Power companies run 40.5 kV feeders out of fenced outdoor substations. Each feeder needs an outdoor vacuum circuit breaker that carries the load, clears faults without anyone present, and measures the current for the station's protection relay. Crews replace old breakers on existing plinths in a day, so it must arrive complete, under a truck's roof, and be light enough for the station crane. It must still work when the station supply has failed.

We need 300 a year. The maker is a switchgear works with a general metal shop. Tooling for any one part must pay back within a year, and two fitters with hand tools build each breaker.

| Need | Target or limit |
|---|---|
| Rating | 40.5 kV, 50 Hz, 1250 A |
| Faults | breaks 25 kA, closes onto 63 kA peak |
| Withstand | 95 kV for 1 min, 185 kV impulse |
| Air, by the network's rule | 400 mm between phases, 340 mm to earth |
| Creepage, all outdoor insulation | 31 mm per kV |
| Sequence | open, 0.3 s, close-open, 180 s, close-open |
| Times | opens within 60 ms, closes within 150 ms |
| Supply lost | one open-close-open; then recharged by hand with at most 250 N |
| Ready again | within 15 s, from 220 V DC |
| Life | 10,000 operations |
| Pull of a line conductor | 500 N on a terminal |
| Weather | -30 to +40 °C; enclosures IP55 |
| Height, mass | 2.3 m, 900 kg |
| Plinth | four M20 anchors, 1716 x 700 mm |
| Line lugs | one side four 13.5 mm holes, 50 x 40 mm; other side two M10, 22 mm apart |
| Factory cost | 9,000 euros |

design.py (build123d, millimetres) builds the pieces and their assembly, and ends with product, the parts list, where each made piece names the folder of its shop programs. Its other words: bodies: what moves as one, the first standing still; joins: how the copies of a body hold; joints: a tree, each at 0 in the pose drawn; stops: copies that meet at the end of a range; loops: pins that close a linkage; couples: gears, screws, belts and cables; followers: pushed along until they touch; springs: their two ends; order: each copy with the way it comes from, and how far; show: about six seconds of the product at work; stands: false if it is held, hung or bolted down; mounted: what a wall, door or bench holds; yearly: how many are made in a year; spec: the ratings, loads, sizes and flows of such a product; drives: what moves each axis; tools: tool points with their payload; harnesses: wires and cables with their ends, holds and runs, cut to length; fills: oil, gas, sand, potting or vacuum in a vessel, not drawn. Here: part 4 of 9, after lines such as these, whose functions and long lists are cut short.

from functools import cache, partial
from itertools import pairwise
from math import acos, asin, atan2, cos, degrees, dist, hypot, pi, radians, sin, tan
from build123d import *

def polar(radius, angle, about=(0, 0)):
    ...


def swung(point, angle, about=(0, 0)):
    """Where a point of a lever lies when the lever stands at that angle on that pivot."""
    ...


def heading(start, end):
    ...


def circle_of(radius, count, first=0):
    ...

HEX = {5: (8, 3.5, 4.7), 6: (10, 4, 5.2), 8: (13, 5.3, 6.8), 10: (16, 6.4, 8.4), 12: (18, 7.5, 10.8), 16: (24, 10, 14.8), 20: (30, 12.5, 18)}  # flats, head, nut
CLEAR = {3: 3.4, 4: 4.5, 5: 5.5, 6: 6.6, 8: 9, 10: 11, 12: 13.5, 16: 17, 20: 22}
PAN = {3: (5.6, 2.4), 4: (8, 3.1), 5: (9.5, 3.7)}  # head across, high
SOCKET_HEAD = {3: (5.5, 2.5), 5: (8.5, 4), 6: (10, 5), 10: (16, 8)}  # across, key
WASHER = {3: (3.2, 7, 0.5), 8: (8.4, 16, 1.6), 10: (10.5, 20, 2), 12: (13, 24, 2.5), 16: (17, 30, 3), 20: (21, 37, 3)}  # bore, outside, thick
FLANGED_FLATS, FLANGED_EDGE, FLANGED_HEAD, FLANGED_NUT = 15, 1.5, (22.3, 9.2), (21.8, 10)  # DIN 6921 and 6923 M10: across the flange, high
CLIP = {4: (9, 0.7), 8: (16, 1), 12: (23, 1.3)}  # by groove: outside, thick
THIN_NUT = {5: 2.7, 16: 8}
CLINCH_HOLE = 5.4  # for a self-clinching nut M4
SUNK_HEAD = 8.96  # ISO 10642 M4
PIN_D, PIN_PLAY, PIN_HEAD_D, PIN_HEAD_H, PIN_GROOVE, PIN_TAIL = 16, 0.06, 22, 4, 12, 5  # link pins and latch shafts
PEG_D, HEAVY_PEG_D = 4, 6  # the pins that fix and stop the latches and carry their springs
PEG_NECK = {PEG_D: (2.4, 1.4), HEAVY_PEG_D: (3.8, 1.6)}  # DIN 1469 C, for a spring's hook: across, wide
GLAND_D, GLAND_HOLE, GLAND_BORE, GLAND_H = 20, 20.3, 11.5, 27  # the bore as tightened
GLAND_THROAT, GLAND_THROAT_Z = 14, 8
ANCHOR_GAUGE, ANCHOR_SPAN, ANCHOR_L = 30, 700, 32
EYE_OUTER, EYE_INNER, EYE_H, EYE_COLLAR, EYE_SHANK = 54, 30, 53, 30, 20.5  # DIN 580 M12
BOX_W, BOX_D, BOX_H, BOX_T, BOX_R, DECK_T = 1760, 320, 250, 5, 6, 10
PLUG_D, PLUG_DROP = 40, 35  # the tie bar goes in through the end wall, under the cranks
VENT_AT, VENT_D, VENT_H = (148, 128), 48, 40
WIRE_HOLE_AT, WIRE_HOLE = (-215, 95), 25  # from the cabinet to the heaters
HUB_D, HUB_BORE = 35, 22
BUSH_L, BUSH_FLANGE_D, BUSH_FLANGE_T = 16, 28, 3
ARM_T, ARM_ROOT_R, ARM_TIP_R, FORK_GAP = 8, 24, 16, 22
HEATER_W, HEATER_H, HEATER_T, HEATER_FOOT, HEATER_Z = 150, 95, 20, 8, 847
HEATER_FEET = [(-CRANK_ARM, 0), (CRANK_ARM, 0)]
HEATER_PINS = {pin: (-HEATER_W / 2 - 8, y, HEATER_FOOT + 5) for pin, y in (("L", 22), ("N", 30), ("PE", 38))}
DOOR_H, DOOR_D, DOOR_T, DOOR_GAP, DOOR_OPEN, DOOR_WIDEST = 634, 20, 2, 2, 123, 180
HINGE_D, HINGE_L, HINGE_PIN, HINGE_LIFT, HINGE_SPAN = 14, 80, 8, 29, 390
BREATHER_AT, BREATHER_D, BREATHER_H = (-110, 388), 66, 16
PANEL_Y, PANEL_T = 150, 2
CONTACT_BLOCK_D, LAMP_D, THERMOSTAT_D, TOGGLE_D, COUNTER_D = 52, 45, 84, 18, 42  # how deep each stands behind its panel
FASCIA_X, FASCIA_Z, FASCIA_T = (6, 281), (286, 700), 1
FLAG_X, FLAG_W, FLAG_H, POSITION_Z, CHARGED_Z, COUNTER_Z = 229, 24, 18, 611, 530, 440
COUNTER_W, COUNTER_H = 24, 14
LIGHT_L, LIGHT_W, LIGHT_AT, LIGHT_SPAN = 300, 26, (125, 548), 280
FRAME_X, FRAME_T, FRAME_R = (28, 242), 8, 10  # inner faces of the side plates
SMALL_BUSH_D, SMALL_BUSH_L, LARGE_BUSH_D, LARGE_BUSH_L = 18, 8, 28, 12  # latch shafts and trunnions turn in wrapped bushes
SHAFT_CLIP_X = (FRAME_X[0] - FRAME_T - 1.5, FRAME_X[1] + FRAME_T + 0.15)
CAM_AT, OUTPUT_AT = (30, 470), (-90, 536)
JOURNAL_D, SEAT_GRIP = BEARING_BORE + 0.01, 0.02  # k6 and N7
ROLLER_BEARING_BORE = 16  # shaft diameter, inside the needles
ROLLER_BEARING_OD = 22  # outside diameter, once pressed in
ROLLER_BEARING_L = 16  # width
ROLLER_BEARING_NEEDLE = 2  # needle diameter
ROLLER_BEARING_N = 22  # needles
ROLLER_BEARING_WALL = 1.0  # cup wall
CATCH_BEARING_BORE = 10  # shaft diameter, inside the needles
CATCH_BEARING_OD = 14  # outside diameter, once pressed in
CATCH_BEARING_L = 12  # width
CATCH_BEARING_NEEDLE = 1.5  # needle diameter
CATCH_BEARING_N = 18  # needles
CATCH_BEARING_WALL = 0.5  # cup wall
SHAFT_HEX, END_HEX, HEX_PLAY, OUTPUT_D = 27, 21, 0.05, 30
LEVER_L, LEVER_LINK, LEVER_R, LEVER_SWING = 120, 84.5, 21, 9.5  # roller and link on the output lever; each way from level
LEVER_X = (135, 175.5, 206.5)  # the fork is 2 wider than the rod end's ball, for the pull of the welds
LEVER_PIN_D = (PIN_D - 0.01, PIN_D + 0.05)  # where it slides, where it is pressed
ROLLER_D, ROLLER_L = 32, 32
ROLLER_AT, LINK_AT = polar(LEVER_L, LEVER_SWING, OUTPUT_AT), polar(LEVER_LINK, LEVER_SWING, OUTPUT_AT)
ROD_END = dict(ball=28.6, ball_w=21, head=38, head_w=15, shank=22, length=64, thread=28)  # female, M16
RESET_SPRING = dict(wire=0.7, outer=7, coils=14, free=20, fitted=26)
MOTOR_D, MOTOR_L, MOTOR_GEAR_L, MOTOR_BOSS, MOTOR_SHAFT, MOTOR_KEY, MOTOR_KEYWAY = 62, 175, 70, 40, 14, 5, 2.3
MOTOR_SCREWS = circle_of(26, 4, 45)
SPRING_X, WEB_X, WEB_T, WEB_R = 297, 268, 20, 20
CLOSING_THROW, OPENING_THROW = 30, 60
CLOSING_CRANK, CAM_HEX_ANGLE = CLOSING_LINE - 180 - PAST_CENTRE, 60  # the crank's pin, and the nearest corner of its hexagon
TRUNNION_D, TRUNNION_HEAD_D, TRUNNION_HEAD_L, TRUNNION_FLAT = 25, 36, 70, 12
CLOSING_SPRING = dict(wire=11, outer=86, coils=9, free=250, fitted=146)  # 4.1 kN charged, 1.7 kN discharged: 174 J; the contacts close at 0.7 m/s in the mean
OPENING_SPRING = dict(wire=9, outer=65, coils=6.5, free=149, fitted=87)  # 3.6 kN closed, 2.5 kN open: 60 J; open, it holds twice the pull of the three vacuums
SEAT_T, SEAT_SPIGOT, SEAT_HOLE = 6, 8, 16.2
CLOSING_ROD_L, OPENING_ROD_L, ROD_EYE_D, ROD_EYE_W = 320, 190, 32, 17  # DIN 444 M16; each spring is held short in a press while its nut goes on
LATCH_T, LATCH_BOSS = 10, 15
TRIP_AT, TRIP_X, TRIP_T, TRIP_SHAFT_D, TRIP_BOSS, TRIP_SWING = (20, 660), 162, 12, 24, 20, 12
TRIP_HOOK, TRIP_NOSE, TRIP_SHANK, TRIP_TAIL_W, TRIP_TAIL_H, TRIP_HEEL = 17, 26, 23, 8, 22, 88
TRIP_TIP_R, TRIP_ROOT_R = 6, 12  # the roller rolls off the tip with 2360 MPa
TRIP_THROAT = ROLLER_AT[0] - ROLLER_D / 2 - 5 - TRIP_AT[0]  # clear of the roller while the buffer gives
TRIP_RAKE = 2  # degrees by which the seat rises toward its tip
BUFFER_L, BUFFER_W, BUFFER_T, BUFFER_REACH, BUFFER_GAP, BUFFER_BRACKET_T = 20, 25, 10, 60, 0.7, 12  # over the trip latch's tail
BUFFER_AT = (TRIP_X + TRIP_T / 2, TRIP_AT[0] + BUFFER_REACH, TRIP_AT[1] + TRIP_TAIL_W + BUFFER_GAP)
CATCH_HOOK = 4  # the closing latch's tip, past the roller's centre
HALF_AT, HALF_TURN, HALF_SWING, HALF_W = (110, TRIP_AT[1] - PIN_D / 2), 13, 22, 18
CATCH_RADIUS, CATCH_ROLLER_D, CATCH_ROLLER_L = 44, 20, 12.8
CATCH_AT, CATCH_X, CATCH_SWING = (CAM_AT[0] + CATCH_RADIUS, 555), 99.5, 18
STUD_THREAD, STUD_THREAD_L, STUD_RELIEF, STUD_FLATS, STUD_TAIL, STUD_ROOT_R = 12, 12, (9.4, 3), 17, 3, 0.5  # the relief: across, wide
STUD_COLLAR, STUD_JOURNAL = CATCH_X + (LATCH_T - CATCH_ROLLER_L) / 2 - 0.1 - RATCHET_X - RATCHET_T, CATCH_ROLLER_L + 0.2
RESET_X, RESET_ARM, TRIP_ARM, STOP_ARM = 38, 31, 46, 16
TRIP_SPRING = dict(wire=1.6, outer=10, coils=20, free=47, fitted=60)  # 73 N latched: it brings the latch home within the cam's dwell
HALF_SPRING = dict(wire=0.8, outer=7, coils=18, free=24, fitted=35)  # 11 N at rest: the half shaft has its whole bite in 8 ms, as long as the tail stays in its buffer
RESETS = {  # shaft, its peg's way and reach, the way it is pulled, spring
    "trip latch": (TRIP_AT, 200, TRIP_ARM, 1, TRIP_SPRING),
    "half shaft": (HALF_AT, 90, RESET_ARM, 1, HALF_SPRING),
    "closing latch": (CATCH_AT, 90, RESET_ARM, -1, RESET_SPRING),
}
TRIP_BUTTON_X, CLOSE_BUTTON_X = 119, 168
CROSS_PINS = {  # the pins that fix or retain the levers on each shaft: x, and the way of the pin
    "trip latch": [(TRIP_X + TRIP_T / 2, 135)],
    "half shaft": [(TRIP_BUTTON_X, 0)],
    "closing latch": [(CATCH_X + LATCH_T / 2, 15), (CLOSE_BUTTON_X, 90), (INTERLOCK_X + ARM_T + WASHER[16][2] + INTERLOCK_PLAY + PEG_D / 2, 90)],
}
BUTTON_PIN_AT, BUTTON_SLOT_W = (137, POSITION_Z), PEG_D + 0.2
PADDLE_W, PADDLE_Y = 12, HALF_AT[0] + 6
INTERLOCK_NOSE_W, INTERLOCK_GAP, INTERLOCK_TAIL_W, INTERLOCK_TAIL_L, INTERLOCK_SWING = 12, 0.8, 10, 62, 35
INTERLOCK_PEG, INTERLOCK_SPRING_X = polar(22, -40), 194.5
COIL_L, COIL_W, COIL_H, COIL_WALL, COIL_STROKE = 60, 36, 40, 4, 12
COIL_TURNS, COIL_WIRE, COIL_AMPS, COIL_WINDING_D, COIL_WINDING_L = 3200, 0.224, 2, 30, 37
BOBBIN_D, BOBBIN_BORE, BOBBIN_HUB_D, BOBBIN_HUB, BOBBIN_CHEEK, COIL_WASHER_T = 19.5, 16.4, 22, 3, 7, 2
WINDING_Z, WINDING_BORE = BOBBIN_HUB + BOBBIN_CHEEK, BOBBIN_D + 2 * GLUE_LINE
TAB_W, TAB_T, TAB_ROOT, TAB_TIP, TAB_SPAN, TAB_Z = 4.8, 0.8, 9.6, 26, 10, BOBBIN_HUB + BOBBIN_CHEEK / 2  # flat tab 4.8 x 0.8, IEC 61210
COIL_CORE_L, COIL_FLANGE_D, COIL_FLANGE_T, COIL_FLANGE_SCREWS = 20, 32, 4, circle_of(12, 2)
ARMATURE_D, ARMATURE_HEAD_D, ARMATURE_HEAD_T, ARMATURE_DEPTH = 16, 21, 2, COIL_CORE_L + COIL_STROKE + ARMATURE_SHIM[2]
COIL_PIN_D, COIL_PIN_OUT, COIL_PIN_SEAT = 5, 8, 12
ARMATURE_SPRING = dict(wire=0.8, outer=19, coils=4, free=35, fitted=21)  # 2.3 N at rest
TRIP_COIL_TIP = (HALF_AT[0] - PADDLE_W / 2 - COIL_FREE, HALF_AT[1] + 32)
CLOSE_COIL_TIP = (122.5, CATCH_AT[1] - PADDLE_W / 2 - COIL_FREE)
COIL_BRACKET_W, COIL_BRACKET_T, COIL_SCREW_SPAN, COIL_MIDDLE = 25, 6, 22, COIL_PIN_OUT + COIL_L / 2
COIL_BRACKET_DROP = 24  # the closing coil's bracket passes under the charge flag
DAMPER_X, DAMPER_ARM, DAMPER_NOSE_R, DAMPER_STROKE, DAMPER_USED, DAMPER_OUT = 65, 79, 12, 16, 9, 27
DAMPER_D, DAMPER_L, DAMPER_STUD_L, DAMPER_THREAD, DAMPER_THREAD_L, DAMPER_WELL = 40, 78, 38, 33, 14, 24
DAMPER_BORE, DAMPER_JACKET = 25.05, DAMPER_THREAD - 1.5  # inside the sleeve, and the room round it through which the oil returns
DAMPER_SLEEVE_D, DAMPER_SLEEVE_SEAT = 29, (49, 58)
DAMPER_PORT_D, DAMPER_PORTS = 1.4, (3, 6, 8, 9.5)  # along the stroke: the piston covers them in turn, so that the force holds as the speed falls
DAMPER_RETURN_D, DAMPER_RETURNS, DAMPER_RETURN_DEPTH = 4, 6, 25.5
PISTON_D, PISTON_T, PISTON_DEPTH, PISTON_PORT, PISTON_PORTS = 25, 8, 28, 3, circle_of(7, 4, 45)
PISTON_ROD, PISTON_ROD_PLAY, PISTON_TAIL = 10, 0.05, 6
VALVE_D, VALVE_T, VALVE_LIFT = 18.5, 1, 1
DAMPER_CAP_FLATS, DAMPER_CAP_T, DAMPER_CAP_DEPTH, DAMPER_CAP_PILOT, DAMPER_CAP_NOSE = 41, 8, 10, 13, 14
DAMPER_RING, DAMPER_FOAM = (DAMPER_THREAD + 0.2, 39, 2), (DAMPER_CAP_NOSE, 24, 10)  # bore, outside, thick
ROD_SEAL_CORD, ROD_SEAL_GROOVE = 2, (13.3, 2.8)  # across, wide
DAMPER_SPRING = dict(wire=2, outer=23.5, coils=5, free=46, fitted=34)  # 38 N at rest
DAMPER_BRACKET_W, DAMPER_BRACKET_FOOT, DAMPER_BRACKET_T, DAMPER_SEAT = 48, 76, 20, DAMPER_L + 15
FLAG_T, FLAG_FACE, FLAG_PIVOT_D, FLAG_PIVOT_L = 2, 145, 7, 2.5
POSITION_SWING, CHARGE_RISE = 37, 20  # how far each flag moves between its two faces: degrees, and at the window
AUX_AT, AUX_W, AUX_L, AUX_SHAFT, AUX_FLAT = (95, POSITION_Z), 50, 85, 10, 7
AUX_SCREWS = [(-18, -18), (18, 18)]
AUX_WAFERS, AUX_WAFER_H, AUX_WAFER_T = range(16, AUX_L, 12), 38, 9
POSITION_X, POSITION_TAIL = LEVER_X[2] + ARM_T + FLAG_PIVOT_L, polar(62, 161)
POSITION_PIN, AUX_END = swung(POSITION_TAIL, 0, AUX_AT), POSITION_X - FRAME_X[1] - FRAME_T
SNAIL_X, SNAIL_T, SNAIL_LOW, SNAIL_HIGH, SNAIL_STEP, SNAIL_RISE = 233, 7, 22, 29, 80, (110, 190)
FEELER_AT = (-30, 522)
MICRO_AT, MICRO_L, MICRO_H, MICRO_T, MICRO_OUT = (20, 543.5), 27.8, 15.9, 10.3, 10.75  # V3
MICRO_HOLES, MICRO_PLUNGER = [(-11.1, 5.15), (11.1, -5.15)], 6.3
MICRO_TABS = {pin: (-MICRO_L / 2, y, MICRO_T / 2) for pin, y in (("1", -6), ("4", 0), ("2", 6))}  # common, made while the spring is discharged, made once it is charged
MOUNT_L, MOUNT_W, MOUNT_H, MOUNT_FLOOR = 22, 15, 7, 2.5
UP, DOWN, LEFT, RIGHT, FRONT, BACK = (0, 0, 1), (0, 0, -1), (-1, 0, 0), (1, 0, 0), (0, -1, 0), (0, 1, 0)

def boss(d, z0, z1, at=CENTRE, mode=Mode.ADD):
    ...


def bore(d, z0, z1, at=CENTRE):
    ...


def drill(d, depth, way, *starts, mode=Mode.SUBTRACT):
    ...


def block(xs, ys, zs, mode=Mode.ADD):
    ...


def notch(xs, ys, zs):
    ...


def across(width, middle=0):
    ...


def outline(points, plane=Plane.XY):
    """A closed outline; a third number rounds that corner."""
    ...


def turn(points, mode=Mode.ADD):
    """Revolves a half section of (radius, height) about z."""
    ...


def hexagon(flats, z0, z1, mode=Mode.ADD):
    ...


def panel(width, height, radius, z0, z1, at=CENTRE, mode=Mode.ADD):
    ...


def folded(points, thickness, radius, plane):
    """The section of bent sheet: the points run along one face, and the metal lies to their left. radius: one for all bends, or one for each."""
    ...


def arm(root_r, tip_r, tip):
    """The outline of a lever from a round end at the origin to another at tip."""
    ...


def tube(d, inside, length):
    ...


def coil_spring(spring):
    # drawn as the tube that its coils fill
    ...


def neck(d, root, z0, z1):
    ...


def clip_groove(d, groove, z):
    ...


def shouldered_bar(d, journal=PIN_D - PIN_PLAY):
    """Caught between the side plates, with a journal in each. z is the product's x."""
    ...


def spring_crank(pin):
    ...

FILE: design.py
def make_closing_crank():
    return spring_crank(polar(CLOSING_THROW, CLOSING_CRANK - CAM_HEX_ANGLE))


def make_opening_crank():
    return spring_crank((OPENING_THROW, 0))


def make_trunnion():
    """Rocks in both side plates; a spring bears on the flat of its head and the spring's rod slides through. z is the product's x."""
    outside, head = FRAME_X[0] - FRAME_T, FRAME_X[1] + FRAME_T + 0.2
    with BuildPart() as trunnion:
        boss(PIN_D - PIN_PLAY, outside - PIN_TAIL, FRAME_X[0] + 1)
        boss(TRUNNION_D - PIN_PLAY, FRAME_X[0] + 0.2, head)
        chamfer([level.sort_by(SortBy.RADIUS)[-1] for level in trunnion.edges().filter_by(GeomType.CIRCLE).group_by(Axis.Z)[:2]], 1)
        boss(TRUNNION_HEAD_D, head, head + TRUNNION_HEAD_L)
        notch((TRUNNION_FLAT, TRUNNION_HEAD_D), across(TRUNNION_HEAD_D), (head + 2, head + TRUNNION_HEAD_L))
        drill(SEAT_HOLE, TRUNNION_HEAD_D, RIGHT, (-TRUNNION_HEAD_D / 2, 0, SPRING_X))
        clip_groove(PIN_D, PIN_GROOVE, SHAFT_CLIP_X[0])
    return trunnion.part


def spring_seat(spring):
    with BuildPart() as seat:
        boss(spring["outer"], 0, SEAT_T)
        boss(spring["outer"] - 2 * spring["wire"] - 1, SEAT_T, SEAT_T + SEAT_SPIGOT)
        chamfer(seat.edges().sort_by(Axis.Z)[-1], 1.5)
        bore(SEAT_HOLE, 0, SEAT_T + SEAT_SPIGOT)
    return seat.part


def make_closing_spring_seat():
    return spring_seat(CLOSING_SPRING)


def make_opening_spring_seat():
    return spring_seat(OPENING_SPRING)


def make_closing_spring():
    return coil_spring(CLOSING_SPRING)


def make_opening_spring():
    return coil_spring(OPENING_SPRING)


def make_reset_spring():
    return coil_spring(RESET_SPRING)


def make_trip_latch_spring():
    return coil_spring(TRIP_SPRING)


def make_half_shaft_spring():
    return coil_spring(HALF_SPRING)


def make_output_lever():
    with BuildPart() as lever:
        extrude(arm(LEVER_R, LEVER_R, (LEVER_L, 0)), ARM_T)
        bore(OUTPUT_D + 0.2, 0, ARM_T)
        bore(PIN_D, 0, ARM_T, [(LEVER_LINK, 0), (LEVER_L, 0)])
    return lever.part


def make_damper_arm():
    with BuildPart() as lever:
        extrude(arm(LEVER_R, DAMPER_NOSE_R, (DAMPER_ARM, 0)), ARM_T / 2, both=True)
        bore(OUTPUT_D + 0.2, *across(ARM_T))
    return lever.part


def lever_pin(start, tight, tapped=0):
    """Slides into the output levers from the spring side, and is a press fit from tight on. z is the product's x."""
    end = LEVER_X[2] + ARM_T
    with BuildPart() as pin:
        boss(LEVER_PIN_D[0], start, tight)
        boss(LEVER_PIN_D[1], tight, end)
        rims = pin.edges().filter_by(GeomType.CIRCLE).sort_by(Axis.Z)
        chamfer([rims[0], rims[-1]], 0.8)
        if tapped:
            bore(5, end - tapped, end)
    return pin.part


def make_roller_pin():
    return lever_pin(*LEVER_X[:2], tapped=10)


def make_rod_end_pin():
    return lever_pin(*LEVER_X[1:])


def make_cam_roller():
    return tube(ROLLER_D, ROLLER_BEARING_OD - SEAT_GRIP, ROLLER_L)


def make_latch_roller():
    return tube(CATCH_ROLLER_D, CATCH_BEARING_OD - SEAT_GRIP, CATCH_ROLLER_L)


def make_latch_roller_stud():
    """Its hexagon is drawn tight on the hand ratchet, z = 0, and reaches right up to the roller, whose needles run on its journal."""
    end = STUD_COLLAR + STUD_JOURNAL
    with BuildPart() as stud:
        boss(STUD_THREAD, -STUD_THREAD_L, 0)
        chamfer(stud.edges().sort_by(Axis.Z)[0], 1)
        neck(STUD_THREAD, STUD_RELIEF[0], -STUD_RELIEF[1], 0)
        hexagon(STUD_FLATS, 0, STUD_COLLAR)
        boss(CATCH_BEARING_BORE - 0.01, STUD_COLLAR, end + STUD_TAIL)
        fillet(stud.edges(Select.LAST).filter_by(GeomType.CIRCLE).sort_by_distance((0, 0, STUD_COLLAR))[0], STUD_ROOT_R)
        clip_groove(CATCH_BEARING_BORE, 8, end)
    return stud.part


def cross_drill(d, z, angle):
    drill(d, 3 * TRIP_BOSS, (*polar(1, angle), 0), (*polar(-1.5 * TRIP_BOSS, angle), z))


def latch_holes(name):
    """For the pins of a latch shaft's levers and the peg of its spring."""
    cross_drill(HEAVY_PEG_D, RESET_X, RESETS[name][1])
    for pin in CROSS_PINS[name]:
        cross_drill(PEG_D, *pin)


def clipped_shaft():
    """Turns in both side plates, with a clip outside each. z is the product's x."""
    with BuildPart() as shaft:
        boss(PIN_D - PIN_PLAY, FRAME_X[0] - FRAME_T - PIN_TAIL, FRAME_X[1] + FRAME_T + PIN_TAIL)
        chamfer(shaft.edges().filter_by(GeomType.CIRCLE), 1)
        for z in SHAFT_CLIP_X:
            clip_groove(PIN_D, PIN_GROOVE, z)
    return shaft.part


def make_trip_latch_shaft():
    with BuildPart() as shaft:
        add(shouldered_bar(TRIP_SHAFT_D - PIN_PLAY))
        latch_holes("trip latch")
    return shaft.part


def make_closing_latch_shaft():
    with BuildPart() as shaft:
        add(clipped_shaft())
        latch_holes("closing latch")
    return shaft.part


def make_half_shaft():
    half = [swung(corner, HALF_TURN) for corner in ((0, -PIN_D), (0, PIN_D), (-PIN_D, PIN_D), (-PIN_D, -PIN_D))]
    with BuildPart() as shaft:
        add(clipped_shaft())
        latch_holes("half shaft")
        extrude(outline(half, Plane.XY.offset(TRIP_X + TRIP_T / 2)), HALF_W / 2, both=True, mode=Mode.SUBTRACT)
    return shaft.part


def pinned_lever(points, pin_angle, hole=PIN_D, boss_r=LATCH_BOSS, thickness=LATCH_T):
    with BuildPart() as lever:
        extrude(outline(points), thickness)
        boss(2 * boss_r, 0, thickness)
        bore(hole, 0, thickness)
        cross_drill(PEG_D, thickness / 2, pin_angle)
    return lever.part

def make_trip_latch():
    """Hooks under the cam roller. The roller's 8 kN pass 4.7 beside the pivot, press the tail on the half shaft with 0.4 kN, and throw the latch out when that turns.

    The tall end of the tail then keeps the half shaft turned until the latch is home again.
    """
    roller, back = (ROLLER_AT[0] - TRIP_AT[0], ROLLER_AT[1] - TRIP_AT[1]), TRIP_THROAT - TRIP_SHANK
    touch, tail = polar(ROLLER_D / 2, TRIP_RAKE - 90, roller), HALF_AT[0] - TRIP_AT[0] - 0.5
    tip, root = (touch[1] + (y - touch[0]) * tan(radians(TRIP_RAKE)) for y in (TRIP_HOOK, TRIP_THROAT))
    crest = polar(tail, degrees(asin(TRIP_TAIL_H / tail)))
    hook = [(back, 10 - TRIP_HEEL, 20), (back, tip - TRIP_NOSE, 32), (TRIP_HOOK, tip - TRIP_NOSE, 14), (TRIP_HOOK, tip, TRIP_TIP_R), (TRIP_THROAT, root, TRIP_ROOT_R), (TRIP_THROAT, -TRIP_HEEL, 20)]
    points = [(-14, 0), *hook, (14, -17, 5), (tail - 15, 0), (tail, 0), (tail, TRIP_TAIL_H / 2, 80), (*crest, 1), (tail - 6, TRIP_TAIL_H, 2), (tail - 12, TRIP_TAIL_W, 5), (0, TRIP_TAIL_W)]
    with BuildPart() as latch:
        add(pinned_lever(points, CROSS_PINS["trip latch"][0][1], TRIP_SHAFT_D, TRIP_BOSS, TRIP_T))
        for corner in ((TRIP_BOSS, TRIP_TAIL_W, 0), (*polar(TRIP_BOSS, 215), 0)):
            fillet(latch.edges().filter_by(Axis.Z).sort_by_distance(corner)[0], 5)
    return latch.part


def make_latch_buffer():
    """Takes the trip latch's 0.8 J as it comes home. While it gives, the half shaft turns in under the tail."""
    with BuildPart() as pad:
        panel(BUFFER_L, BUFFER_W, 2, 0, BUFFER_T)
    return pad.part


def make_buffer_bracket():
    """Welded edge-on to the spring side plate; the buffer lies under its origin."""
    with BuildPart() as bracket:
        block((-BUFFER_L / 2, FRAME_X[1] - BUFFER_AT[0]), across(BUFFER_W), (0, BUFFER_BRACKET_T))
    return bracket.part


def make_closing_latch():
    """Hooks under the roller on the hand ratchet. Its seat is an arc about its own pivot, so that it lets go without pushing the cam shaft back against the one-way bearings.

    The roller rests on it with 0.3 kN and lands with 1.9 kN. Were all of that to stay locked in, the coil would need 45 N of the 64 N that it gives at 85% of its voltage.
    """
    reach, throat = CATCH_AT[1] - CAM_AT[1] + CATCH_ROLLER_D / 2, CATCH_ROLLER_D / 2 + 2
    points = [(-8, -6), (throat, -50, 10), (throat, 2 - reach), (-CATCH_HOOK, 2 - reach), (-CATCH_HOOK, -reach - 12, 6), (throat + 12, -reach - 12, 8), (throat + 12, -45, 10), (12, 0)]
    with BuildPart() as latch:
        add(pinned_lever(points, CROSS_PINS["closing latch"][0][1]))
        with BuildSketch():
            Circle(reach)
            with Locations((0, -reach)):
                Rectangle(2 * throat, CATCH_ROLLER_D, mode=Mode.INTERSECT)
        extrude(amount=LATCH_T, mode=Mode.SUBTRACT)
        for y, radius in ((throat, 5), (-CATCH_HOOK, 2)):
            fillet(latch.edges().filter_by(Axis.Z).sort_by_distance((y, -reach, 0))[0], radius)
    return latch.part


def make_trip_paddle():
    """The button pushes its lower end, the coil its upper end."""
    half, low, high = PADDLE_W / 2, POSITION_Z - HALF_AT[1] - 10, TRIP_COIL_TIP[1] - HALF_AT[1] + 10
    return pinned_lever([(-half, low, 2), (half, low, 2), (half, high, 2), (-half, high, 2)], CROSS_PINS["half shaft"][0][1])


def make_closing_paddle():
    """The button pushes its upright face, the coil lifts its toe."""
    half, face, toe, top = PADDLE_W / 2, PADDLE_Y - CATCH_AT[0], CLOSE_COIL_TIP[0] - CATCH_AT[0] + 10, POSITION_Z - CATCH_AT[1] + 7
    points = [(0, -half), (toe, -half, 2), (toe, half, 2), (face, half, 3), (face, top, 2), (face - PADDLE_W, top, 2), (face - 18, half + 4, 5), (0, half + 4)]
    return pinned_lever(points, CROSS_PINS["closing latch"][1][1])


def make_closing_interlock():
    """Its nose stands before the closing button's pin while the breaker is closed; the opening lever presses its tail down and lifts the nose away."""
    nose, reach = heading(CATCH_AT, BUTTON_PIN_AT), dist(CATCH_AT, BUTTON_PIN_AT) - PEG_D / 2 - INTERLOCK_GAP
    tail = heading(CATCH_AT, ROLLER_AT) + degrees(asin((LEVER_R + INTERLOCK_TAIL_W / 2) / dist(CATCH_AT, ROLLER_AT)))
    root, tip = ([swung((along, side), nose) for side in across(width)] for along, width in ((0, 2 * INTERLOCK_NOSE_W), (reach, INTERLOCK_NOSE_W)))
    with BuildPart() as lever:
        extrude(outline([root[0], (*tip[0], 2), (*tip[1], 2), root[1]]), ARM_T)
        extrude(arm(INTERLOCK_TAIL_W / 2, INTERLOCK_TAIL_W / 2, polar(INTERLOCK_TAIL_L, tail)), ARM_T)
        extrude(arm(LATCH_BOSS, 1.5 * PEG_D, INTERLOCK_PEG), ARM_T)
        bore(PIN_D, 0, ARM_T)
        bore(PEG_D, 0, ARM_T, [INTERLOCK_PEG])
    return lever.part


def make_coil_frame():
    """A slice of hollow section: the flux returns through its two long sides."""
    with BuildPart() as frame:
        with BuildSketch(Plane.YZ), Locations((0, -COIL_L / 2)):
            RectangleRounded(COIL_H, COIL_L, 2 * COIL_WALL)
            RectangleRounded(COIL_H - 2 * COIL_WALL, COIL_L - 2 * COIL_WALL, COIL_WALL, mode=Mode.SUBTRACT)
        extrude(amount=COIL_W / 2, both=True)
        bore(ARMATURE_D, -COIL_WALL, 0)
        bore(4, -COIL_WALL, 0, COIL_FLANGE_SCREWS)
        bore(SMALL_BUSH_D, -COIL_L, COIL_WALL - COIL_L)
        drill(4, COIL_WALL, FRONT, *[(x, COIL_H / 2, -COIL_L / 2) for x in across(COIL_SCREW_SPAN)])
    return frame.part


def make_coil_bobbin():
    """Its cheek holds the two tabs, and is square on one side so that it can't turn in the frame."""
    length = COIL_L - 2 * COIL_WALL - 0.2
    with BuildPart() as bobbin:
        boss(BOBBIN_D, 0, length)
        boss(BOBBIN_HUB_D, 0, BOBBIN_HUB)
        boss(COIL_WINDING_D, BOBBIN_HUB, WINDING_Z)
        block((-COIL_WINDING_D / 2, 0), across(COIL_H - 2 * COIL_WALL - 0.8), (BOBBIN_HUB, WINDING_Z))
        bore(BOBBIN_BORE, 0, length)
        bore(SMALL_BUSH_D + 0.2, 0, SMALL_BUSH_L - COIL_WALL + 0.5)
        for y in across(TAB_SPAN):
            notch((TAB_ROOT, TAB_TIP), across(TAB_T, y), (TAB_Z - TAB_W / 2, WINDING_Z))
    return bobbin.part


def make_coil_winding():
    return tube(COIL_WINDING_D, WINDING_BORE, COIL_WINDING_L)


def make_coil_washer():
    return tube(COIL_WINDING_D, WINDING_BORE, COIL_WASHER_T)


def make_coil_tab():
    """Its spur lies on the winding, whose end is soldered to it; x counts from the coil's axis."""
    half, spur = TAB_W / 2, (COIL_WINDING_D**2 - (TAB_SPAN - TAB_T) ** 2) ** 0.5 / 2
    with BuildPart() as tab:
        extrude(outline([(TAB_ROOT, -half), (TAB_TIP, -half, 1), (TAB_TIP, half, 1), (TAB_ROOT, half)]), TAB_T)
        block((spur, spur + 2), (0, 2 * TAB_W), (0, TAB_T))
        bore(1.4, 0, TAB_T, [(TAB_TIP - 3.2, 0)])
    return tab.part


def make_coil_core():
    """The fixed pole; the armature ends its stroke on it."""
    with BuildPart() as core:
        boss(ARMATURE_D - PIN_PLAY, -COIL_CORE_L, 0)
        chamfer(core.edges().sort_by(Axis.Z)[0], 0.5)
        boss(COIL_FLANGE_D, 0, COIL_FLANGE_T)
        bore(COIL_PIN_D + 0.2, -COIL_CORE_L, COIL_FLANGE_T)
        bore(CLEAR[4], 0, COIL_FLANGE_T, COIL_FLANGE_SCREWS)
    return core.part


def make_armature():
    """Its pole face is z = 0."""
    head = ARMATURE_DEPTH - COIL_L - ARMATURE_SPRING["fitted"]
    with BuildPart() as armature:
        boss(ARMATURE_D - PIN_PLAY, head, 0)
        chamfer(armature.edges().sort_by(Axis.Z)[-1], 0.5)
        boss(ARMATURE_HEAD_D, head - ARMATURE_HEAD_T, head)
        bore(COIL_PIN_D, -COIL_PIN_SEAT - 1, 0)
    return armature.part


def make_armature_pin():
    """Not magnetic. Its tip is z = 0; the clip in its groove rests on the core."""
    with BuildPart() as pin:
        boss(COIL_PIN_D + 0.03, -COIL_PIN_OUT - ARMATURE_DEPTH - COIL_PIN_SEAT, 0)
        chamfer(pin.edges().filter_by(GeomType.CIRCLE), 0.8)
        clip_groove(COIL_PIN_D, 4, COIL_FLANGE_T - COIL_PIN_OUT)
    return pin.part


def make_armature_spring():
    return coil_spring(ARMATURE_SPRING)


def coil_bracket(reach, drop=0):
    """Welded edge-on to a side plate at x = 0; drop: how far that end lies beside the coil's middle."""
    (low, high), (start, end) = across(COIL_BRACKET_W), across(COIL_W + 4, reach)
    root = [(start - 16, high, 3), (start - 16, high - drop, 3), (0, high - drop), (0, low - drop), (start, low - drop, 5), (reach, low, 5)] if drop else [(0, high), (0, low)]
    with BuildPart() as bracket:
        extrude(outline([(end, low), (end, high), *root]), COIL_BRACKET_T)
        with Locations(*[(x, 0, COIL_BRACKET_T) for x in across(COIL_SCREW_SPAN, reach)]):
            CounterSinkHole(CLEAR[4] / 2, SUNK_HEAD / 2, counter_sink_angle=90)
    return bracket.part


def make_trip_coil_bracket():
    return coil_bracket(TRIP_BUTTON_X - FRAME_X[0])


def make_closing_coil_bracket():
    return coil_bracket(FRAME_X[1] - CLOSE_BUTTON_X, COIL_BRACKET_DROP)


def make_damper_bracket():
    reach, half = DAMPER_X - FRAME_X[0], DAMPER_BRACKET_W / 2
    with BuildPart() as bracket:
        extrude(outline([(-reach, -half), (half, -half, 10), (half, half, 10), (-reach, DAMPER_BRACKET_FOOT - half)]), DAMPER_BRACKET_T)
        bore(16, 0, DAMPER_BRACKET_T)
    return bracket.part


def make_damper_cylinder():
    """The stud sets how much of the stroke is used."""
    jacket, floor = DAMPER_SLEEVE_SEAT
    with BuildPart() as cylinder:
        boss(16, -DAMPER_L - DAMPER_STUD_L, -DAMPER_L)
        chamfer(cylinder.edges().sort_by(Axis.Z)[0], 1.5)
        neck(16, 13, -DAMPER_L - 5, -DAMPER_L)
        turn([(0, -DAMPER_L), (DAMPER_D / 2, -DAMPER_L, 2), (DAMPER_D / 2, 0), (0, 0)])
        bore(DAMPER_THREAD, -DAMPER_THREAD_L, 0)  # M33 x 1.5
        bore(DAMPER_JACKET, -jacket, 0)
        bore(DAMPER_SLEEVE_D, -floor, 0)
        bore(DAMPER_WELL, -PISTON_DEPTH - PISTON_T - DAMPER_SPRING["fitted"], 0)
    return cylinder.part


def make_damper_sleeve():
    """The oil leaves by short ports, whose loss hardly depends on its viscosity, and comes back in behind the piston. The cap centres its mouth and keeps it in."""
    with BuildPart() as sleeve:
        boss(DAMPER_SLEEVE_D + 0.03, -DAMPER_SLEEVE_SEAT[1], -DAMPER_CAP_DEPTH - 0.3)
        chamfer(sleeve.edges().sort_by(Axis.Z)[0], 0.6)
        bore(DAMPER_WELL, -DAMPER_SLEEVE_SEAT[1], 0)
        bore(DAMPER_BORE, -PISTON_DEPTH - PISTON_T - DAMPER_STROKE, 0)
        for way, along in zip(circle_of(1, len(DAMPER_PORTS)), DAMPER_PORTS):
            drill(DAMPER_PORT_D, DAMPER_SLEEVE_D, (*way, 0), (0, 0, -PISTON_DEPTH - PISTON_T - along))
        for way in circle_of(1, DAMPER_RETURNS):
            drill(DAMPER_RETURN_D, DAMPER_SLEEVE_D, (*way, 0), (0, 0, -DAMPER_RETURN_DEPTH))
    return sleeve.part


def make_damper_piston():
    """In one piece with its rod; its pressure face is z = 0. The valve plate shuts its ports on the working stroke and lets it return quickly."""
    with BuildPart() as piston:
        boss(PISTON_ROD - PISTON_ROD_PLAY, -PISTON_TAIL, PISTON_T + PISTON_DEPTH + DAMPER_OUT)
        chamfer(piston.edges().filter_by(GeomType.CIRCLE), 0.8)
        boss(PISTON_D, 0, PISTON_T)
        bore(PISTON_PORT, 0, PISTON_T, PISTON_PORTS)
        clip_groove(PISTON_ROD, 8, -VALVE_T - VALVE_LIFT - CLIP[8][1])
    return piston.part


def make_damper_valve():
    return tube(VALVE_D, PISTON_ROD + 0.2, VALVE_T)


def make_damper_cap():
    """Guides and seals the rod; the piston rests against its nose."""
    seat, (groove_d, groove_w) = DAMPER_RING[2], ROD_SEAL_GROOVE
    with BuildPart() as cap:
        boss(DAMPER_THREAD, -DAMPER_CAP_DEPTH, seat)
        chamfer(cap.edges().sort_by(Axis.Z)[0], 1)
        neck(DAMPER_THREAD, DAMPER_THREAD - 2.3, seat - 3, seat)
        hexagon(DAMPER_CAP_FLATS, seat, seat + DAMPER_CAP_T)
        boss(PISTON_D, -DAMPER_CAP_PILOT, 0)
        boss(DAMPER_CAP_NOSE, -PISTON_DEPTH, 0)
        bore(PISTON_ROD, -PISTON_DEPTH, seat + DAMPER_CAP_T)
        bore(groove_d, *across(groove_w, seat + DAMPER_CAP_T / 2))
    return cap.part


def make_damper_foam():
    """Its closed cells make room for the rod as it enters the oil."""
    return flat_ring(*DAMPER_FOAM)


def make_damper_spring():
    return coil_spring(DAMPER_SPRING)


def flag_tab(reach, low, high, way):
    """The end of a flag lever, bent over to show in its window."""
    if way > 0:
        path = [(0, 0), (reach, 0), (reach, FLAG_W)]
    else:
        path = [(reach, FLAG_T - FLAG_W - 1), (reach, FLAG_T), (reach - 12, FLAG_T)]
    with BuildPart(mode=Mode.PRIVATE) as tab:
        extrude(folded(path, FLAG_T, FLAG_T, Plane.XZ.offset(-(low + high) / 2)), (high - low) / 2, both=True)
    return tab.part


def make_position_flag():
    """One face fills the window when the breaker is closed, the other when it is open. Their marks, I on red and O on green, are printed."""
    tab = flag_tab(FLAG_FACE - AUX_AT[0], *across(FLAG_H + 2), 1)
    with BuildPart() as flag:
        extrude(arm(FLAG_H / 2 + 3, 7, POSITION_TAIL), FLAG_T)
        with Locations(Rot(Z=0), Rot(Z=-POSITION_SWING)):
            add(tab)
        notch(across(AUX_FLAT + 0.1), across(AUX_FLAT + 0.1), (0, FLAG_T))
        bore(5, 0, FLAG_T, [POSITION_TAIL])
    return flag.part


def make_flag_link():
    end = (dist(ROLLER_AT, POSITION_PIN), 0)
    with BuildPart() as link:
        extrude(arm(7, 7, end), FLAG_T)
        bore(FLAG_PIVOT_D, 0, FLAG_T, [(0, 0), end])
    return link.part


def make_charge_flag():
    """Rides on the snail, and works the motor's limit switch. The upper half of its face fills the window when the spring is charged, the lower half when it is not."""
    reach, middle = FLAG_FACE - FEELER_AT[0], CHARGED_Z - FEELER_AT[1]
    nose, tip = CAM_AT[0] - FEELER_AT[0], CAM_AT[1] + SNAIL_LOW - FEELER_AT[1]
    low, high = across(FLAG_H + 2, middle)
    with BuildPart() as flag:
        extrude(outline([(0, -6), (nose - 14, -6, 3), (nose - 1, tip), (nose + 1, tip), (nose + 1, -6, 2), (reach - 40, -6), (reach - 12, low - CHARGE_RISE), (reach - 12, high), (reach - 30, 6), (0, 6)]), FLAG_T)
        boss(18, 0, FLAG_T)
        add(flag_tab(reach, low - CHARGE_RISE, high, -1))
        bore(FLAG_PIVOT_D, 0, FLAG_T)
    return flag.part


# ---------------------------------------------------------------- bought parts


def crowned_hexagon(flats, z0, z1):
    with BuildPart() as head:
        turn([(0, z0), (0.6 * flats, z0), (0.6 * flats, z1 - 0.07 * flats), (0.48 * flats, z1), (0, z1)])
        hexagon(flats, z0, z1, Mode.INTERSECT)
    return head.part


@cache
def hex_bolt(d, length):
    with BuildPart() as bolt:
        add(crowned_hexagon(HEX[d][0], 0, HEX[d][1]))
        boss(d, -length, 0)
    return bolt.part


@cache
def ring_nut(d, flats, height):
    with BuildPart() as nut:
        add(crowned_hexagon(flats, 0, height))
        bore(d, 0, height)
    return nut.part


def hex_nut(d):
    return ring_nut(d, HEX[d][0], HEX[d][2])


def flanged_hexagon(flange_d, high):
    with BuildPart() as head:
        add(crowned_hexagon(FLANGED_FLATS, 0, high))
        turn([(0, 0), (flange_d / 2, 0), (flange_d / 2, FLANGED_EDGE), (FLANGED_FLATS / 2 - 1, 2 * FLANGED_EDGE), (0, 2 * FLANGED_EDGE)])
    return head.part


@cache
def flange_bolt(length):
    with BuildPart() as bolt:
        add(flanged_hexagon(*FLANGED_HEAD))
        boss(10, -length, 0)
    return bolt.part


@cache
def flange_nut():
    with BuildPart() as nut:
        add(flanged_hexagon(*FLANGED_NUT))
        bore(10, 0, FLANGED_NUT[1])
    return nut.part


def thin_nut(d):
    return ring_nut(d, HEX[d][0], THIN_NUT[d])


def make_nylon_insert_nut():
    with BuildPart() as nut:
        add(crowned_hexagon(5.5, 0, 2.4))
        turn([(0, 0), (2.6, 0), (2.6, 4, 0.8), (0, 4)])
        bore(3, 0, 4)
    return nut.part


def make_clinch_nut():
    with BuildPart() as nut:
        boss(7.9, 0, 2)
        boss(CLINCH_HOLE, -0.9, 0)
        bore(4, -0.9, 2)
    return nut.part


def washer(d):
    return flat_ring(*WASHER[d])


def flat_ring(inside, outside, thickness):
    return tube(outside, inside, thickness)


def cap_screw(d, length):
    head, key = SOCKET_HEAD[d]
    with BuildPart() as screw:
        boss(head, 0, d)
        boss(d, -length, 0)
        hexagon(key, 0.45 * d, d, Mode.SUBTRACT)
    return screw.part


@cache
def pan_screw(d, length):
    head, high = PAN[d]
    with BuildPart() as screw:
        turn([(0, -length), (d / 2, -length), (d / 2, 0), (head / 2, 0), (head / 2, high, 0.55 * high), (0, high)])
        for xs, ys in ((across(d), across(d / 5)), (across(d / 5), across(d))):
            notch(xs, ys, (high / 2, high))
    return screw.part


def sunk_screw(d, length):
    with BuildPart() as screw:
        turn([(0, -length), (d / 2, -length), (d / 2, (d - SUNK_HEAD) / 2), (SUNK_HEAD / 2, 0), (0, 0)])
        hexagon(0.6 * d, -0.4 * d, 0, Mode.SUBTRACT)
    return screw.part


def set_screw(d, length):
    with BuildPart() as screw:
        boss(d, -length, 0)
        chamfer(screw.edges().sort_by(Axis.Z)[0], 0.6)
        hexagon(d / 2, -0.6 * d, 0, Mode.SUBTRACT)
    return screw.part


def shoulder_screw(d, length, thread, thread_length, head, head_height):
    """The end of its shoulder is z = 0."""
    with BuildPart() as screw:
        boss(thread, -thread_length, 0)
        boss(d - 0.04, 0, length)
        boss(head, length, length + head_height)
        hexagon(d / 2, length + head_height / 2, length + head_height, Mode.SUBTRACT)
    return screw.part


@cache
def e_clip(groove):
    outside, thickness = CLIP[groove]
    with BuildPart() as clip:
        boss(outside, 0, thickness)
        bore(groove, 0, thickness)
        notch((0, outside), across(0.85 * groove), (0, thickness))
    return clip.part


def spring_pin(d, length):
    return tube(d, 0.6 * d, length)


def necked_pin(d, length):
    """The middle of its neck is z = 0."""
    root, wide = PEG_NECK[d]
    with BuildPart() as pin:
        boss(d, 1.5 * wide - length, 1.5 * wide)
        neck(d, root, *across(wide))
    return pin.part


def make_roller_bearing_cup():
    with BuildPart() as cup:
        Cylinder(ROLLER_BEARING_OD / 2, ROLLER_BEARING_L)
        fillet(cup.edges().filter_by(GeomType.CIRCLE), 0.8 * ROLLER_BEARING_WALL)  # drawn and rolled over
        Cylinder(ROLLER_BEARING_OD / 2 - ROLLER_BEARING_WALL, ROLLER_BEARING_L - 2 * ROLLER_BEARING_WALL, mode=Mode.SUBTRACT)
        Cylinder(ROLLER_BEARING_BORE / 2 + 0.2 * ROLLER_BEARING_NEEDLE, ROLLER_BEARING_L, mode=Mode.SUBTRACT)  # the lips keep the cage in
    return Pos(0, 0, ROLLER_BEARING_L / 2) * cup.part


def make_roller_bearing_needles():
    middle, room = (ROLLER_BEARING_BORE + ROLLER_BEARING_NEEDLE) / 2, ROLLER_BEARING_L - 2 * ROLLER_BEARING_WALL
    with BuildPart() as needles:
        Cylinder(middle + 0.25 * ROLLER_BEARING_NEEDLE, room - 0.2)  # the cage
        Cylinder(middle - 0.2 * ROLLER_BEARING_NEEDLE, room, mode=Mode.SUBTRACT)
        with PolarLocations(middle, ROLLER_BEARING_N):
            Cylinder(ROLLER_BEARING_NEEDLE / 2 - 0.01, room - 0.4 * ROLLER_BEARING_NEEDLE - 0.6)
    return Pos(0, 0, ROLLER_BEARING_L / 2) * needles.part


def make_catch_bearing_cup():
    with BuildPart() as cup:
        Cylinder(CATCH_BEARING_OD / 2, CATCH_BEARING_L)
        fillet(cup.edges().filter_by(GeomType.CIRCLE), 0.8 * CATCH_BEARING_WALL)  # drawn and rolled over
        Cylinder(CATCH_BEARING_OD / 2 - CATCH_BEARING_WALL, CATCH_BEARING_L - 2 * CATCH_BEARING_WALL, mode=Mode.SUBTRACT)
        Cylinder(CATCH_BEARING_BORE / 2 + 0.2 * CATCH_BEARING_NEEDLE, CATCH_BEARING_L, mode=Mode.SUBTRACT)  # the lips keep the cage in
    return Pos(0, 0, CATCH_BEARING_L / 2) * cup.part


def make_catch_bearing_needles():
    middle, room = (CATCH_BEARING_BORE + CATCH_BEARING_NEEDLE) / 2, CATCH_BEARING_L - 2 * CATCH_BEARING_WALL
    with BuildPart() as needles:
        Cylinder(middle + 0.25 * CATCH_BEARING_NEEDLE, room - 0.2)  # the cage
        Cylinder(middle - 0.2 * CATCH_BEARING_NEEDLE, room, mode=Mode.SUBTRACT)
        with PolarLocations(middle, CATCH_BEARING_N):
            Cylinder(CATCH_BEARING_NEEDLE / 2 - 0.01, room - 0.4 * CATCH_BEARING_NEEDLE - 0.6)
    return Pos(0, 0, CATCH_BEARING_L / 2) * needles.part


def blind_rivet(d, grip):
    """As set; the head bears on z = 0."""
    with BuildPart() as rivet:
        turn([(0, -grip - d), (0.55 * d, -grip - d), (0.72 * d, -grip), (d / 2, -grip), (d / 2, 0), (d, 0), (d, 0.15 * d), (d / 2, 0.43 * d), (d / 3, 0.43 * d), (d / 3, 0), (0, 0)])
    return rivet.part


def make_anchor_stud():
    # the length that is grouted into the plinth is left off
    with BuildPart() as stud:
        boss(20, -ANCHOR_L, 0)
    return stud.part


def make_eye_bolt():
    with BuildPart() as eye:
        turn([(0, -EYE_SHANK), (6, -EYE_SHANK), (6, 0), (EYE_COLLAR / 2, 0), (EYE_COLLAR / 2, 6), (6, 10), (0, 10)])
        with Locations((0, 0, EYE_H - EYE_OUTER / 2)):
            Torus((EYE_OUTER + EYE_INNER) / 4, (EYE_OUTER - EYE_INNER) / 4, rotation=(90, 0, 0))
        turn([(6, -2), (EYE_COLLAR, -2), (EYE_COLLAR, 0), (6, 0)], Mode.SUBTRACT)
    return eye.part


def make_crank_bush():
    with BuildPart() as bush:
        boss(BUSH_FLANGE_D, 0, BUSH_FLANGE_T)
        boss(HUB_BORE, 0, BUSH_L)
        bore(PIN_D, 0, BUSH_L)
    return bush.part


def o_ring(inside, cord):
    with BuildPart() as ring:
        Torus((inside + cord) / 2, cord / 2)
    return ring.part


def make_rod_end():
    with BuildPart() as end:
        drill(ROD_END["head"], ROD_END["head_w"], BACK, (0, -ROD_END["head_w"] / 2, 0), mode=Mode.ADD)
        turn([(0, -ROD_END["length"]), (ROD_END["shank"] / 2, -ROD_END["length"]), (ROD_END["shank"] / 2, -34), (7, -24), (7, -16), (0, -16)])
        Sphere(ROD_END["ball"] / 2 + 0.03, mode=Mode.SUBTRACT)
        bore(16, -ROD_END["length"], ROD_END["thread"] - ROD_END["length"])
    return end.part


def make_rod_end_ball():
    with BuildPart() as ball:
        Sphere(ROD_END["ball"] / 2)
        Box(ROD_END["head"], ROD_END["head"], ROD_END["ball_w"], mode=Mode.INTERSECT)
        bore(PIN_D, *across(ROD_END["ball_w"]))
    return ball.part


def spring_rod(length):
    """Its eye is at the origin, its shank along +z."""
    with BuildPart() as bolt:
        drill(ROD_EYE_D, ROD_EYE_W, RIGHT, (-ROD_EYE_W / 2, 0, 0), mode=Mode.ADD)
        boss(16, 0, length)
        drill(PIN_D, ROD_EYE_W, RIGHT, (-ROD_EYE_W / 2, 0, 0))
    return bolt.part


def make_motor():
    """Its mounting face is z = 0."""
    with BuildPart() as motor:
        boss(MOTOR_D, -MOTOR_GEAR_L, 0)
        boss(MOTOR_D - 2, -MOTOR_L, 0)
        fillet(motor.edges().sort_by(Axis.Z)[0], 4)
        boss(MOTOR_BOSS, 0, 5)
        bore(MOTOR_SHAFT + 0.1, -15, 5)
        bore(5, -10, 0, MOTOR_SCREWS)
    return motor.part


def make_motor_shaft():
    with BuildPart() as shaft:
        boss(MOTOR_SHAFT - 0.02, -15, 39)
        block((0, MOTOR_SHAFT / 2 + 2), across(MOTOR_KEY - 0.02), (11, 36))
    return shaft.part


def make_auxiliary_switch():
    with BuildPart() as switch:
        panel(AUX_W, AUX_W, 4, 0, 12)
        panel(AUX_W - 8, AUX_W - 8, 4, 0, AUX_L)
        for z in AUX_WAFERS:  # each holds one NO and one NC contact
            panel(AUX_W, AUX_WAFER_H, 2, z, z + AUX_WAFER_T)
        bore(AUX_SHAFT + 0.1, 0, 30)
        bore(5, 0, 10, AUX_SCREWS)
    return switch.part


def make_auxiliary_rotor():
    with BuildPart() as rotor:
        boss(AUX_SHAFT, AUX_END + FLAG_T, 30)
        block(across(AUX_FLAT), across(AUX_FLAT), (AUX_END, AUX_END + FLAG_T))
        bore(4, AUX_END, AUX_END + 12)
    return rotor.part


def make_limit_switch():
    with BuildPart() as switch:
        panel(MICRO_L, MICRO_H, 2, 0, MICRO_T)
        bore(3.1, 0, MICRO_T, MICRO_HOLES)
        notch(across(3, MICRO_PLUNGER), (-MICRO_H / 2, 7.2 - MICRO_OUT), across(4.2, MICRO_T / 2))
        with Locations(*MICRO_TABS.values()):
            Box(9, 0.5, 4.8, align=(Align.MAX, Align.CENTER, Align.CENTER))
    return switch.part


def make_limit_plunger():
    with BuildPart() as plunger:
        panel(2.8, 5, 1, *across(4, MICRO_T / 2), [(MICRO_PLUNGER, 2.5 - MICRO_OUT)])
    return plunger.part


def panel_catches(hole, grip):
    """Two sprung barbs that catch behind a panel."""
    barbs = [(side * (hole / 2 + out), -grip - back) for side, out, back in ((-1, 0.5, 0), (1, 0.5, 0), (1, -0.4, 5), (-1, -0.4, 5))]
    extrude(outline(barbs, Plane.YZ), 4, both=True)


def make_counter():
    with BuildPart() as counter:
        panel(COUNTER_W + 4, COUNTER_H + 4, 1, 0, 2)
        block(across(COUNTER_W - 0.2), across(COUNTER_H - 0.2), (-COUNTER_D, 0))
        panel_catches(COUNTER_H, PANEL_T + FASCIA_T)
    return counter.part


def make_heater():
    with BuildPart() as heater:
        block(across(HEATER_W), across(HEATER_H), (HEATER_FOOT, HEATER_FOOT + HEATER_T))
        with Locations(*[(0, side * y, HEATER_FOOT + HEATER_T) for side in (-1, 1) for y in range(13, 45, 9)]):
            Box(HEATER_W, 6, HEATER_T, mode=Mode.SUBTRACT)
        boss(12, 0, HEATER_FOOT, HEATER_FEET)
        with Locations(HEATER_PINS["N"]):  # ceramic terminal block
            Box(9, 26, 10, align=(Align.MIN, Align.CENTER, Align.CENTER))
        drill(3.5, 6, RIGHT, *HEATER_PINS.values())
        bore(CLEAR[5], 0, HEATER_FOOT + HEATER_T, HEATER_FEET)
    return heater.part


def make_strip_light():
    with BuildPart() as light:
        block(across(LIGHT_SPAN - 16), across(LIGHT_W), (0, LIGHT_W))
        fillet(light.edges().filter_by(Axis.X).group_by(Axis.Z)[-1], 10)
        block(across(LIGHT_L), across(LIGHT_W), (0, 4))
        bore(CLEAR[4], 0, 4, [(x, 0) for x in across(LIGHT_SPAN)])
    return light.part


def make_blanking_plug():
    with BuildPart() as plug:
        turn([(0, -10), (PLUG_D / 2, -10), (PLUG_D / 2, 0), (PLUG_D / 2 + 3, 0), (PLUG_D / 2 + 3, 3, 1), (0, 3)])
        hexagon(10, -4, 3, Mode.SUBTRACT)
    return plug.part


def make_deck_breather():
    with BuildPart() as breather:
        turn([(6, -DECK_T), (GLAND_D / 2, -DECK_T), (GLAND_D / 2, 0), (VENT_D / 2 - 4, 0), (VENT_D / 2 - 4, 10), (VENT_D / 2, 10), (VENT_D / 2, VENT_H, 8), (0, VENT_H), (0, VENT_H - 12), (6, VENT_H - 12)])
        drill(5, VENT_D, RIGHT, (-VENT_D / 2, 0, 6))
    return breather.part


def make_wall_breather():
    with BuildPart() as breather:
        turn([(15, -9), (PLUG_D / 2, -9), (PLUG_D / 2, 0), (BREATHER_D / 2, 0), (BREATHER_D / 2, BREATHER_H, 6), (0, BREATHER_H), (0, BREATHER_H - 4), (15, BREATHER_H - 4)])
        notch(across(16), (-BREATHER_D / 2, 0), (4, 8))
    return breather.part


@cache
def make_gland(d=GLAND_D, flats=25, high=GLAND_H, throat=GLAND_THROAT, grip=GLAND_BORE):
    dome = (flats - 1) / 2
    with BuildPart() as gland:
        turn([(0, -8), (d / 2, -8), (d / 2, 8), (dome, 8), (dome, high, 4.5), (0, high)])
        hexagon(flats, 0, 6.5)
        hexagon(flats, 7.5, high - 10)
        bore(throat, -8, GLAND_THROAT_Z)
        bore(grip, 0, high)
    return gland.part

def make_gland_plug(high=GLAND_H, throat=GLAND_THROAT, grip=GLAND_BORE, **_):
    """Seals a gland until the station's cable goes in; it stands in the gland's own place."""
    with BuildPart() as plug:
        boss(grip, GLAND_THROAT_Z, high)
        boss(throat - 0.5, GLAND_THROAT_Z - 2, GLAND_THROAT_Z)
    return plug.part


def make_snap_bushing():
    hole, wall = WIRE_HOLE / 2, 1.5
    with BuildPart() as bushing:
        turn([(hole - wall, -wall, 1), (hole + 2, -wall), (hole + 2, 0), (hole, 0), (hole, FRAME_T), (hole + 0.5, FRAME_T), (hole - 0.5, FRAME_T + 2), (hole - wall, FRAME_T + 2)])
        with PolarLocations(hole, 6):
            Box(2 * wall + 1, 1, FRAME_T + 2, align=(Align.CENTER, Align.CENTER, Align.MIN), mode=Mode.SUBTRACT)
    return bushing.part


def grommet(sheet):
    hole, lip = WIRE_HOLE / 2, WIRE_HOLE / 2 + 3
    with BuildPart() as ring:
        turn([(hole - 3, -2), (lip, -2), (lip, 0), (hole, 0), (hole, sheet), (lip, sheet), (lip, sheet + 2), (hole - 3, sheet + 2)])
    return ring.part


def make_tie_mount():
    with BuildPart() as mount:
        panel(MOUNT_L, MOUNT_W, 3, 0, MOUNT_H)
        bore(CLEAR[4], 0, MOUNT_H)
        bore(PAN[4][0] + 1, MOUNT_FLOOR, MOUNT_H)
        notch(across(5), across(MOUNT_W), (MOUNT_FLOOR + 1, MOUNT_H - 1.5))
    return mount.part


def hinge_barrel(side):
    """Of drop section: the flat of its nose is welded on."""
    turn([(0, side * 0.5), (HINGE_D / 2, side * 0.5), (HINGE_D / 2, side * (HINGE_L / 2 - 6), 6), (2, side * HINGE_L / 2), (0, side * HINGE_L / 2)])
    block((0, HINGE_D / 2), (side * DOOR_GAP / 2, side * (HINGE_D / 2 - 1)), (side * 0.5, side * (HINGE_L / 2 - 10)))


def make_hinge_pin_half():
    with BuildPart() as half:
        hinge_barrel(-1)
        boss(HINGE_PIN, -0.5, HINGE_LIFT - 0.5)
    return half.part


def make_hinge_socket_half():
    with BuildPart() as half:
        hinge_barrel(1)
        bore(HINGE_PIN + 0.1, 0, HINGE_LIFT + 1)
    return half.part
